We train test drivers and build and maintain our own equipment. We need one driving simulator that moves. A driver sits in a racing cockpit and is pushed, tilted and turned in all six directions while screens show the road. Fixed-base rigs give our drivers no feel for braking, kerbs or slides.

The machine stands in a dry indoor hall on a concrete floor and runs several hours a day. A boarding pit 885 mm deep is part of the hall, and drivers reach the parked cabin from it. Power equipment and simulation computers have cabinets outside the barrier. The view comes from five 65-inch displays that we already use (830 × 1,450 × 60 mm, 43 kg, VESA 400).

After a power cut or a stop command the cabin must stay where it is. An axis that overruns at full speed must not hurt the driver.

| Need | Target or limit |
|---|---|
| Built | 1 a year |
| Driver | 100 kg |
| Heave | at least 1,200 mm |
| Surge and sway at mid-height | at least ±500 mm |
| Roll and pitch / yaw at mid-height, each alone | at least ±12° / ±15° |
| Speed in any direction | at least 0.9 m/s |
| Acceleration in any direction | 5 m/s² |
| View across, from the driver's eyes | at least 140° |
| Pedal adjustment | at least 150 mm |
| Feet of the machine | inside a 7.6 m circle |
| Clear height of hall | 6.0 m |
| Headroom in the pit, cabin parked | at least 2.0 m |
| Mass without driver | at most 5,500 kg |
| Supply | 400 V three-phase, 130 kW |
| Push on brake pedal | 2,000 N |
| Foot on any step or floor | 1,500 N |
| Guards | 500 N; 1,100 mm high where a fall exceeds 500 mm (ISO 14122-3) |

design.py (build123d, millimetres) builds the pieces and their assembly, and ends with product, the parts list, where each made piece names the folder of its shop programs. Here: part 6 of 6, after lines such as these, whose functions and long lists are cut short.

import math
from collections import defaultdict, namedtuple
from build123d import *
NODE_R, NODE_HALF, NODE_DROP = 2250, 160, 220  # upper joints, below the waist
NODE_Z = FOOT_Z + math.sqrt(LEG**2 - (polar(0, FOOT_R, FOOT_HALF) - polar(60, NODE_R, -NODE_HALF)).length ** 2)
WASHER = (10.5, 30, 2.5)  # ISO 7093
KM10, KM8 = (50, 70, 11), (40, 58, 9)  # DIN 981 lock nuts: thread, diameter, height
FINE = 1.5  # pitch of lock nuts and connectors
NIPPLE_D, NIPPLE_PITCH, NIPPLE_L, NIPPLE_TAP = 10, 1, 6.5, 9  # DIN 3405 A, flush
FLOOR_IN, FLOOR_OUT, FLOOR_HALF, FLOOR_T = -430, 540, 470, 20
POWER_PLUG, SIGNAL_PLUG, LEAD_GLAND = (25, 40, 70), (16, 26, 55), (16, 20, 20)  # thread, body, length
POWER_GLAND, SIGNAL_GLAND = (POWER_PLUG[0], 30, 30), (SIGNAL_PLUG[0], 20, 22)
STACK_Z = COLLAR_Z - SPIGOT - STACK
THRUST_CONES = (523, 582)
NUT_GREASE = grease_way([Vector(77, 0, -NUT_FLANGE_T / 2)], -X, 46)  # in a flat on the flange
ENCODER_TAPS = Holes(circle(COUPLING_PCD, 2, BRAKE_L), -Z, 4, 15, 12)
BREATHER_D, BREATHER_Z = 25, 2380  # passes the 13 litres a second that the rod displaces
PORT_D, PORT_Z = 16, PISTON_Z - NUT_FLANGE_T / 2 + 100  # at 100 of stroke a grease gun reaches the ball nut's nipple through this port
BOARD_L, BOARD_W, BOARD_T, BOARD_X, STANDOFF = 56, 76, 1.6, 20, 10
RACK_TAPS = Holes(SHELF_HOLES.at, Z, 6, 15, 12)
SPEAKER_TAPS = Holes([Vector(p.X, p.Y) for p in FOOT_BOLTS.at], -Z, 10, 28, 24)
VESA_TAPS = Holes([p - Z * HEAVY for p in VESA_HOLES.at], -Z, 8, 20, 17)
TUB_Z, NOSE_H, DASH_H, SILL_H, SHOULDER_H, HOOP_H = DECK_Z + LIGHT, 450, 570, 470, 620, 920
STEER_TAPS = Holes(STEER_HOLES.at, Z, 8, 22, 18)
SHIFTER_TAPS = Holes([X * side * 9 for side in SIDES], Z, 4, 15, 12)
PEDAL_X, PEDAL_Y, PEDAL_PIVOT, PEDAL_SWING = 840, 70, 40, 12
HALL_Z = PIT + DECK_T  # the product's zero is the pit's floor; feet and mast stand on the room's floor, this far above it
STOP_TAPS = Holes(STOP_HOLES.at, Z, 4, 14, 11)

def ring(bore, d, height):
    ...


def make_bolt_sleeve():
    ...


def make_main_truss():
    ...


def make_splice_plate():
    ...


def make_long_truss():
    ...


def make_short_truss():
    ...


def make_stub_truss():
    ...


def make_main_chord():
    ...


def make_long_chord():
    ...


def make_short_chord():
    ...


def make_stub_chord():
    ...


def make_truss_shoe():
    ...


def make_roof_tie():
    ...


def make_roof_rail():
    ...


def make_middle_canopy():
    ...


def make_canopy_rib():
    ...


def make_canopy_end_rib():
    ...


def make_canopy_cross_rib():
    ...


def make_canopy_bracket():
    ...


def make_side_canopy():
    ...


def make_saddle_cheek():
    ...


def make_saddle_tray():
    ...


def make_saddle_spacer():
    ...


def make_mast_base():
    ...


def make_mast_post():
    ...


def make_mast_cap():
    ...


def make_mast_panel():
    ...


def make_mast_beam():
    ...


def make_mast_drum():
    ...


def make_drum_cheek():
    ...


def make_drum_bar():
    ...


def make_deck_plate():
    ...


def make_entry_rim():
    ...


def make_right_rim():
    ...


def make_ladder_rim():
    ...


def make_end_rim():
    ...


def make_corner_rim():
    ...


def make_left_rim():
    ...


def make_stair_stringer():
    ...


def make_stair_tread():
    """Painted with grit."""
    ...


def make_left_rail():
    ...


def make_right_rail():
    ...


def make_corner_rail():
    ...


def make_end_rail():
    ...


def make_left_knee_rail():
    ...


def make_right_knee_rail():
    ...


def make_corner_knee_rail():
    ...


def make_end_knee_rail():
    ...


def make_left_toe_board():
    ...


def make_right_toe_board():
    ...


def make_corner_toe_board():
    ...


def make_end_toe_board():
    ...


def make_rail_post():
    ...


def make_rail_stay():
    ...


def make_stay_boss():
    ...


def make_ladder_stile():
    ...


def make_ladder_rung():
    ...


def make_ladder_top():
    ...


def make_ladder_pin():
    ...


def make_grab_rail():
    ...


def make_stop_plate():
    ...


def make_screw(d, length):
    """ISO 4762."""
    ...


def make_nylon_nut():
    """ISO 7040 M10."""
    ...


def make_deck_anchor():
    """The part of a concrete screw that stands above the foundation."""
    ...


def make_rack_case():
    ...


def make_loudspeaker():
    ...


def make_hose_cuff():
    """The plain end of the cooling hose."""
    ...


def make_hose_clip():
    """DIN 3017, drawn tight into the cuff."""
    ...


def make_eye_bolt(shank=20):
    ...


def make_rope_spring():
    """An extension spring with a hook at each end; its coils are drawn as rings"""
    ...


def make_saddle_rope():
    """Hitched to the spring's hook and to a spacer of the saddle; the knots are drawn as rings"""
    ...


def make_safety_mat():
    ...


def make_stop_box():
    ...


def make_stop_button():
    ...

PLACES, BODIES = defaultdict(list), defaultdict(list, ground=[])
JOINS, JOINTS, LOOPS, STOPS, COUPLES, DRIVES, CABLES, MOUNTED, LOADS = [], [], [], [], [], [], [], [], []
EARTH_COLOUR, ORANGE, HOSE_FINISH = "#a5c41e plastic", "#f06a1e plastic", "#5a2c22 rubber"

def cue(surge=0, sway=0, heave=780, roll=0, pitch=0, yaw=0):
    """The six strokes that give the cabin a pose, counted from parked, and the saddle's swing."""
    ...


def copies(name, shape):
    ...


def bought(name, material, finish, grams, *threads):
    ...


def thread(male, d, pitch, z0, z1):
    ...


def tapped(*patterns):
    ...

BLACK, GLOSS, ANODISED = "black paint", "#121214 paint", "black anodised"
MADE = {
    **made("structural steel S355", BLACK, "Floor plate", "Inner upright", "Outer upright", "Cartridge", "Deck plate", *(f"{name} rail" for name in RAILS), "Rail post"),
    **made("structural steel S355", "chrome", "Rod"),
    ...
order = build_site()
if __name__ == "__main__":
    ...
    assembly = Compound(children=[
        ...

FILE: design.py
        *copies("Hose cuff", make_hose_cuff()),  # Hose cuff
        *copies("Hose clip", make_hose_clip()),  # Hose clip
        *copies("Distribution unit", make_rack_case()),  # Distribution unit
        *copies("Loudspeaker", make_loudspeaker()),  # Loudspeaker
        *copies("Main truss", make_main_truss()),  # Main truss
        *copies("Main chord", make_main_chord()),  # Main chord
        *copies("Splice plate", make_splice_plate()),  # Splice plate
        *copies("Truss shoe", make_truss_shoe()),  # Truss shoe
        *copies("Long truss", make_long_truss()),  # Long truss
        *copies("Long chord", make_long_chord()),  # Long chord
        *copies("Short truss", make_short_truss()),  # Short truss
        *copies("Short chord", make_short_chord()),  # Short chord
        *copies("Stub truss", make_stub_truss()),  # Stub truss
        *copies("Stub chord", make_stub_chord()),  # Stub chord
        *copies("Roof tie", make_roof_tie()),  # Roof tie
        *copies("Roof rail", make_roof_rail()),  # Roof rail
        *copies("Amplifier", make_rack_case()),  # Amplifier
        *copies("Video unit", make_rack_case()),  # Video unit
        *copies("Sensor computer", make_rack_case()),  # Sensor computer
        *copies("Bolt sleeve", make_bolt_sleeve()),  # Bolt sleeve
        *copies("Washer M10", ring(*WASHER)),  # Washer M10
        *copies("Nut M10", make_nylon_nut()),  # Nut M10
        *copies("Middle canopy", make_middle_canopy()),  # Middle canopy
        *copies("Side canopy", make_side_canopy()),  # Side canopy
        *copies("Canopy rib", make_canopy_rib()),  # Canopy rib
        *copies("Canopy end rib", make_canopy_end_rib()),  # Canopy end rib
        *copies("Canopy cross rib", make_canopy_cross_rib()),  # Canopy cross rib
        *copies("Canopy bracket", make_canopy_bracket()),  # Canopy bracket
        *copies("Mast base", make_mast_base()),  # Mast base
        *copies("Mast post", make_mast_post()),  # Mast post
        *copies("Mast cap", make_mast_cap()),  # Mast cap
        *copies("Drum cheek", make_drum_cheek()),  # Drum cheek
        *copies("Mast panel", make_mast_panel()),  # Mast panel
        *copies("Mast drum", make_mast_drum()),  # Mast drum
        *copies("Drum bar", make_drum_bar()),  # Drum bar
        *copies("Mast beam", make_mast_beam()),  # Mast beam
        *copies("Eye bolt", make_eye_bolt()),  # Eye bolt
        *copies("Floor eye", make_eye_bolt(0)),  # Floor eye
        *copies("Rope spring", make_rope_spring()),  # Rope spring
        *copies("Saddle rope", make_saddle_rope()),  # Saddle rope
        *copies("Saddle tray", make_saddle_tray()),  # Saddle tray
        *copies("Saddle cheek", make_saddle_cheek()),  # Saddle cheek
        *copies("Saddle spacer", make_saddle_spacer()),  # Saddle spacer
        *copies("Deck plate", make_deck_plate()),  # Deck plate
        *copies("Entry rim", make_entry_rim()),  # Entry rim
        *copies("Right rim", make_right_rim()),  # Right rim
        *copies("Ladder rim", make_ladder_rim()),  # Ladder rim
        *copies("End rim", make_end_rim()),  # End rim
        *copies("Corner rim", make_corner_rim()),  # Corner rim
        *copies("Left rim", make_left_rim()),  # Left rim
        *copies("Stair stringer", make_stair_stringer()),  # Stair stringer
        *copies("Stair tread", make_stair_tread()),  # Stair tread
        *copies("Deck anchor", make_deck_anchor()),  # Deck anchor
        *copies("Safety mat", make_safety_mat()),  # Safety mat
        *copies("Left rail", make_left_rail()),  # Left rail
        *copies("Rail post", make_rail_post()),  # Rail post
        *copies("Left knee rail", make_left_knee_rail()),  # Left knee rail
        *copies("Rail stay", make_rail_stay()),  # Rail stay
        *copies("Stay boss", make_stay_boss()),  # Stay boss
        *copies("Right rail", make_right_rail()),  # Right rail
        *copies("Right knee rail", make_right_knee_rail()),  # Right knee rail
        *copies("Right toe board", make_right_toe_board()),  # Right toe board
        *copies("Corner rail", make_corner_rail()),  # Corner rail
        *copies("Corner knee rail", make_corner_knee_rail()),  # Corner knee rail
        *copies("End rail", make_end_rail()),  # End rail
        *copies("End knee rail", make_end_knee_rail()),  # End knee rail
        *copies("End toe board", make_end_toe_board()),  # End toe board
        *copies("Left toe board", make_left_toe_board()),  # Left toe board
        *copies("Corner toe board", make_corner_toe_board()),  # Corner toe board
        *copies("Ladder stile", make_ladder_stile()),  # Ladder stile
        *copies("Ladder rung", make_ladder_rung()),  # Ladder rung
        *copies("Ladder top", make_ladder_top()),  # Ladder top
        *copies("Ladder pin", make_ladder_pin()),  # Ladder pin
        *copies("Grab rail", make_grab_rail()),  # Grab rail
        *copies("Stop plate", make_stop_plate()),  # Stop plate
        *copies("Stop box", make_stop_box()),  # Stop box
        *copies("Stop button", make_stop_button()),  # Stop button
        *copies("Screw M3x6", make_screw(3, 6)),  # Screw M3x6
        *copies("Screw M4x12", make_screw(4, 12)),  # Screw M4x12
        *copies("Screw M4x16", make_screw(4, 16)),  # Screw M4x16
        *copies("Screw M4x30", make_screw(4, 30)),  # Screw M4x30
        *copies("Screw M5x8", make_screw(5, 8)),  # Screw M5x8
        *copies("Screw M5x16", make_screw(5, 16)),  # Screw M5x16
        *copies("Screw M6x16", make_screw(6, 16)),  # Screw M6x16
        *copies("Screw M6x25", make_screw(6, 25)),  # Screw M6x25
        *copies("Screw M6x30", make_screw(6, 30)),  # Screw M6x30
        *copies("Screw M6x35", make_screw(6, 35)),  # Screw M6x35
        *copies("Screw M8x20", make_screw(8, 20)),  # Screw M8x20
        *copies("Screw M8x25", make_screw(8, 25)),  # Screw M8x25
        *copies("Screw M8x30", make_screw(8, 30)),  # Screw M8x30
        *copies("Screw M8x50", make_screw(8, 50)),  # Screw M8x50
        *copies("Screw M8x100", make_screw(8, 100)),  # Screw M8x100
        *copies("Screw M8x180", make_screw(8, 180)),  # Screw M8x180
        *copies("Screw M10x25", make_screw(10, 25)),  # Screw M10x25
        *copies("Screw M10x35", make_screw(10, 35)),  # Screw M10x35
        *copies("Screw M10x40", make_screw(10, 40)),  # Screw M10x40
        *copies("Screw M10x50", make_screw(10, 50)),  # Screw M10x50
        *copies("Screw M10x80", make_screw(10, 80)),  # Screw M10x80
        *copies("Screw M10x90", make_screw(10, 90)),  # Screw M10x90
        *copies("Screw M12x35", make_screw(12, 35)),  # Screw M12x35
        *copies("Screw M12x40", make_screw(12, 40)),  # Screw M12x40
        *copies("Screw M12x60", make_screw(12, 60)),  # Screw M12x60
        *copies("Screw M16x80", make_screw(16, 80)),  # Screw M16x80
    ])

    SCREW_SET = "ground ball screw and preloaded nut 63 x 40, thread 1510 long, ends machined, 110 kN"
    MOTOR_KIT = "frameless servo motor 200 x 150, 400 V, 70 N m at 22 A, 200 N m peak at 63 A, 1500 rpm"
    BRAKE = "spring-applied holding brake size 16, 125 N m, 24 V 55 W, bore 25, 190 x 83.5, flange, with release monitor and hand release"
    ENCODER = "absolute multi-turn encoder 58, hollow shaft 12 with clamp ring and flexible stator coupling, 5 V"
    MONITOR = "LCD display 65 inch, 230 V 350 W, VESA 400"
    STEERING = "direct-drive steering servo motor 130, 20 N m, 40 N m peak, with encoder and torque sensor"
    PEDAL = "simulator pedal unit with spring, damper and load cell"
    STOP = "emergency stop station 80 x 80, 40 mm head, 2 NC"
    pieces = {
        **MADE,
        **{name: {"bought": f"ISO4762 {name.split()[1]}", "finish": "zinc steel"} for name in PLACES if name.startswith("Screw M")},
        **{f"{kind} bearing {part} ring": bought(name, "bearing steel 100Cr6", "ground steel", grams) for kind, name, weights in (
            ("Joint", "taper roller bearing 30208, 40 x 80 x 19.75", (139, 281)), ("Thrust", "taper roller bearing 30210, 50 x 90 x 21.75", (170, 370)),
            ("Foot", "taper roller bearing 32012 X, 60 x 95 x 23", (170, 420)), ("Ball", "deep groove ball bearing 6206-2RS, 30 x 62 x 16", (140, 60)))
           for part, grams in zip(("outer", "inner"), weights)},
        "Set screw": {"bought": "ISO4026 M8x12"},
        "Release screw": {"bought": "ISO4026 M12x55"},
        "Nut M10": {"bought": "ISO7040 M10"},
        "Nut M6": {"bought": "ISO4032 M6", "finish": "zinc steel"},
        **{f"Torque hinge {part} leaf": bought("torque hinge 64 x 100, 12 N m, for M6", "zinc", BLACK, grams) for part, grams in (("fixed", 165), ("moving", 135))},
        "Washer M10": bought("large washer ISO7093 M10", "steel", "zinc steel", 12),
        "Anchor nut": {"bought": "ISO4032 M24", "finish": "zinc steel"},
        "Anchor stud": bought("bonded anchor stud M24", "steel", "zinc steel", 210, thread(True, 24, 3, FLOOR_T, 60)),
        "Anchor washer": bought("large washer ISO7093 M24", "steel", "zinc steel", 139),
        "Deck anchor": bought("pan-head concrete anchor 10 x 80", "steel", "blackened steel", 16),
        "Star knob": bought("star knob 50, M10x20 stud, DIN 6336", "PA6", "black plastic", 45, thread(True, 10, 1.5, 0, -20)),
        "Lock nut KM10": bought("bearing lock nut KM10, M50 x 1.5, self-locking", "steel", "blackened steel", 140, thread(False, KM10[0], FINE, 0, KM10[2])),
        "Lock nut KM8": bought("bearing lock nut KM8, M40 x 1.5, self-locking", "steel", "blackened steel", 85, thread(False, KM8[0], FINE, 0, KM8[2])),
        "Shaft seal": bought("rotary shaft seal 60 x 90 x 10", "rubber NBR", "black rubber", 45),
        "Motor seal": bought("rotary shaft seal 48 x 90 x 10", "rubber FKM", "black rubber", 60),
        "Foot seal": bought("rotary shaft seal 72 x 95 x 10", "rubber NBR", "black rubber", 42),
        "Grease nipple": bought("flush grease nipple DIN 3405 A M10 x 1", "steel", "blackened steel", 6, thread(True, NIPPLE_D, NIPPLE_PITCH, 0, -NIPPLE_L)),
        "Port plug": bought("blanking plug M16 x 1.5 with hexagon socket", "steel", "blackened steel", 14, thread(True, PORT_D, FINE, 0, -5.5)),
        "Stator key": bought("parallel key DIN6885 A 12 x 8 x 140", "steel C45", "bright steel", 103),
        "Node dowel": bought("dowel pin ISO 8734 12 m6 x 40", "steel", "ground steel", 35),
        "Wave spring": {**bought("wave spring washer 52 x 61 x 0.5 for a 6206, 5 high when free", "spring steel", "blackened steel", 3), "flexible": True},
        "Rod wiper": bought("metal-cased rod wiper 130 x 145 x 9", "rubber NBR", "black rubber", 60),
        "Circlip": {**bought("shaft circlip DIN 471 30 x 1.5", "spring steel", "blackened steel", 3), "flexible": True},
        "Bore circlip": {**bought("bore circlip DIN 472 62 x 2, groove 65 x 2.15", "spring steel", "blackened steel", 12), "flexible": True},
        "Steering key": bought("parallel key DIN6885 A 8 x 7 x 32", "steel C45", "bright steel", 13),
        "Hub key": bought("parallel key DIN6885 A 12 x 8 x 50", "steel C45", "bright steel", 36),
        "Brake key": bought("parallel key DIN6885 A 8 x 7 x 25", "steel C45", "bright steel", 10),
        "Ball screw": bought(SCREW_SET, "bearing steel", "bright steel", 38500, thread(True, KM8[0], FINE, STACK_Z - 17, STACK_Z + 3), thread(True, KM10[0], FINE, THRUST_CONES[0] - KM10[2] - 1, THRUST_CONES[0] + 3)),
        "Ball nut": bought(SCREW_SET, "bearing steel", "grey steel", 6300, tapped(NUT_GREASE)),
        "Stator": bought(MOTOR_KIT, "electrical steel and copper", "copper", 23000),
        "Rotor": bought(MOTOR_KIT, "steel and magnets", "grey steel", 7600),
        "Thermistor": bought("PTC thermistor 150 C, 2.5 V, insulated", "epoxy", "white plastic", 1),
        "Brake body": bought(BRAKE, "mild steel S235", "zinc steel", 7000, tapped(ENCODER_TAPS)),
        "Brake disc": bought(BRAKE, "steel", "blackened steel", 600),
        "Encoder body": bought(ENCODER, "aluminium", "aluminium", 180),
        "Encoder hub": bought(ENCODER, "stainless steel", "bright steel", 40),
        "Power connector": bought("keyed servo power connector, 4 poles, 630 V 70 A, M25 socket with plug", "zinc", "nickel", 380, thread(True, POWER_PLUG[0], FINE, 0, -6)),
        "Signal connector": bought("keyed feedback connector, 19 poles, 5 A, M16 socket with plug", "zinc", "nickel", 120, thread(True, SIGNAL_PLUG[0], FINE, 0, -6)),
        "Earth lug": bought("bare ring terminal 6 mm2, M5", "copper, tinned", "tin", 2.2),
        "Cable cleat": bought("twin cable clamp DIN 3015-3 size 3D for 18 and 10, with cover plate", "PA6", "black plastic", 70),  # two halves, drawn as one
        "Lead gland": bought("cable gland M16 x 1.5 for five leads", "brass", "nickel", 28, thread(True, LEAD_GLAND[0], FINE, 0, -6)),
        "Power gland": bought("EMC cable gland M25 x 1.5, cable 13 to 18", "brass", "nickel", 70, thread(True, POWER_GLAND[0], FINE, 0, -6)),
        "Signal gland": bought("EMC cable gland M16 x 1.5, cable 5 to 10", "brass", "nickel", 30, thread(True, SIGNAL_GLAND[0], FINE, 0, -6)),
        "Standoff": bought("brass board pillar M3 x 10 with a 6 mm stud", "brass", "brass", 2, thread(True, 3, 0.5, 0, -6), thread(False, 3, 0.5, STANDOFF, STANDOFF - 7)),
        "Limit switch": bought("inductive proximity switch M12 x 1, flush, 4 mm range, 24 V PNP, with lock nut", "brass", "nickel", 25, thread(True, 12, 1, 0, -5.5)),
        "End switch": bought("inductive proximity switch M12 x 1, flush, 4 mm range, 24 V PNP, normally closed, with lock nut", "brass", "nickel", 25, thread(True, 12, 1, 0, -5.5)),
        "Hatch switch": bought("inductive safety proximity switch M12 x 1, flush, 24 V, two outputs, with lock nut", "brass", "nickel", 25, thread(True, 12, 1, 0, -5.5)),
        "Park switch": bought("inductive proximity switch M12 x 1 x 52, 4 mm range on all metals, 24 V PNP, with lock nut", "brass", "nickel", 35, thread(True, 12, 1, 0, -30)),
        "Cable tie": {**bought("nylon tie strap 9 x 900", "PA6", "light grey plastic", 13), "flexible": True},
        "Lead clip": bought("self-adhesive cable clip 40 x 16", "PA6", "light grey plastic", 4),
        "Breather": bought("flat sintered breather M25 x 1.5", "brass", "blackened steel", 30, thread(True, BREATHER_D, FINE, 0, -5.5)),
        "Display case": bought(MONITOR, "aluminium", "black plastic", 32000, tapped(VESA_TAPS)),
        "Display screen": bought(MONITOR, "LCD module", "#58b4f5 plastic", 11000),
        "Distribution unit": bought("rack power distribution unit 3 U, 3 x 230 V 16 A, with 30 mA RCD and a breaker for each of twelve outlets", "steel", BLACK, 9000, tapped(RACK_TAPS)),
        "Amplifier": bought("eight-channel amplifier 3 U, 3500 W", "steel", BLACK, 22000, tapped(RACK_TAPS)),
        "Video unit": bought("five-channel video processor 3 U, 230 V 200 W", "steel", BLACK, 12000, tapped(RACK_TAPS)),
        "Sensor computer": bought("cockpit I/O computer 3 U with six-axis accelerometer, 230 V 200 W", "steel", BLACK, 12000, tapped(RACK_TAPS)),
        "Loudspeaker": bought("two-way loudspeaker cabinet, 8 ohm, 400 W", "plywood", "black plastic", 7500, tapped(SPEAKER_TAPS)),
        "Steering motor": bought(STEERING, "aluminium", BLACK, 13000, tapped(STEER_TAPS)),
        "Steering drive": bought("enclosed servo drive 230 V, 9 A, 18 A peak, with field bus and safe torque off", "aluminium", ANODISED, 2400),
        "Steering shaft": bought(STEERING, "steel", "bright steel", 420),
        "Paddle shifter": bought("paddle shifter with microswitch, 5 V", "aluminium", ANODISED, 60, tapped(SHIFTER_TAPS)),  # its paddle's 3 mm of travel isn't drawn
        "Pedal base": bought(PEDAL, "aluminium", ANODISED, 1100),
        "Pedal lever": bought(PEDAL, "aluminium", "aluminium", 400),
        "Harness": bought("four-point racing harness with rotary buckle, 24 V buckle contact and bolt-on fittings", "webbing and aluminium", "red fabric", 1400),
        "Blower": bought("in-line blower 100, 230 V 70 W, double insulated", "ABS", "#d5d6c8 plastic", 900),
        "Hose cuff": bought("plain end of a silicone air hose, bore 54", "silicone", HOSE_FINISH, 22),
        "Hose clip": bought("worm-drive hose clip DIN 3017, 50 to 70, 12 wide", "stainless steel", "bright steel", 30),
        "Eye bolt": bought("eye bolt DIN580 M12", "steel", "zinc steel", 163, thread(True, 12, 1.75, 0, -20)),
        "Floor eye": bought("anchor eye M12 for concrete", "steel", "zinc steel", 140),
        "Rope spring": bought("extension spring 5 x 32 with hooks, 186 long when free, 11 N/mm", "stainless steel", "bright steel", 360),
        "Saddle rope": bought("braided polyester cord 8, cut to length", "polyester cord", "white fabric", 100),
        "Safety mat": bought("pressure-sensitive safety mat 800 x 1000 x 11, four-wire, 24 V", "PVC", "black plastic", 22000),
        "Stop box": bought(STOP, "ABS", "yellow plastic", 190, tapped(STOP_TAPS)),
        "Stop button": bought(STOP, "PA6", "red plastic", 30),  # its 5 mm of travel isn't drawn
    }
    product = {
        "name": "Hexapod driving simulator",
        "yearly": 1,
        "pieces": pieces,
        "bodies": BODIES,
        "joins": JOINS,  # besides these, every screw without a lock nut is set with medium thread locker, and the leg's flanges and the boxes' lids with sealant
        "joints": JOINTS,
        "loops": LOOPS,
        "stops": STOPS,
        "couples": COUPLES,
        "drives": DRIVES,
        "tools": [{"on": "Seat shell-1", "at": [0, 0, HALL_Z + NODE_Z + NODE_DROP + TUB_Z + 250], "payload_kg": 100}],
        "carries": [{"on": ["Seat shell-1"], "newtons": 1000}],
        # Rails, all from the drive cabinet (400 V three-phase, 130 kW, with isolator and fuses) through the floor ducts:
        #   six servo drives, 400 V, 22 A, 63 A peak: orange 4 x 6 mm2 cable to a socket box on the foot, and from there to the stator
        #   24 V, 16 A, fused at 3 A a leg: pale cable to each junction board. The brake (2.3 A) lifts only while the drive gives RELEASE and the safety controller PERMIT;
        #     the board reports each channel and the brake's armature, and passes on limit, end and park switches, and the thermistor on a pair of its own;
        #     5 V, 0.2 A in the same cable for the encoder
        #   3 x 230 V, 16 A: the bundle's five lower cables to the distribution unit, and on to five displays, amplifier, video unit, sensor computer, steering drive and blower
        #   signals: its five upper cables to the video unit (two; on to each display), the amplifier (on to eight loudspeakers), the dash's stop box,
        #     and the sensor computer, which reads pedals and shifters and commands the steering drive (9 A, 18 A peak; one orange cable to its motor and encoder)
        #   24 V stop circuit, two channels: the buttons on rail and dash, the deck's mat, the hatch's switch and the harness's buckle. Each halts the cabin where it is, then drops
        #     the brakes and cuts the torque; it is reset from outside the barrier. Each also cuts the steering motor at once: the safety controller's two outputs come up in the
        #     bundle to the dash's stop box, pass its button, and run on in a yellow cable to the steering drive's safe-torque-off inputs
        #   overrun: a leg that passes a limit switch toward its end at over 0.7 m/s is braked at once. At an end switch, at any speed, the safety controller latches,
        #     takes the torque off all six drives and withdraws PERMIT; the buffer then stops the leg within 60 of its 80
        #   48 V rescue battery in the cabinet, on a key switch, with a 24 V 20 A converter for brakes and safety controller: without mains it lets the drives park the cabin.
        #     A contactor shorts a dead drive's windings, and a held button gives RESCUE in place of its RELEASE, so that its leg creeps down at about 30 mm/s;
        #     if a brake's coil or lead is broken, its release screw does the same
        #   earth, 6 mm2: to a screw of its own in each socket box, on each motor housing and equipment shelf, and on the mast
        "cables": CABLES,
        "order": order,
        "show": [
            {"move": cue(), "seconds": 1.6},  # rise to the working height
            {"move": {**cue(surge=450, pitch=-9), "throttle pedal": PEDAL_SWING}, "seconds": 1},  # launch
            {"move": {**cue(surge=-450, pitch=10), "throttle pedal": 0, "brake pedal": PEDAL_SWING}, "seconds": 1.3},  # brake
            {"move": {**cue(sway=320, roll=7, yaw=10), "brake pedal": 0, "steering": -100}, "seconds": 1.3},  # turn left
            {"move": {**cue(sway=-320, roll=-7, yaw=-10), "steering": 100}, "seconds": 1.5},  # turn right
            {"move": {**cue(heave=0), "steering": 0}, "seconds": 1.6},  # park
        ],
        "stands": False,  # anchored to the foundation; joints and belly can crush, so it runs only inside the room's barrier
        "mounted": MOUNTED,  # the anchors, drawn only outside the foundation, and the deck that is screwed down in its pit
        "spec": {"grams": 4200000, "volts": 400, "watts": 130000, "loads": LOADS},
    }
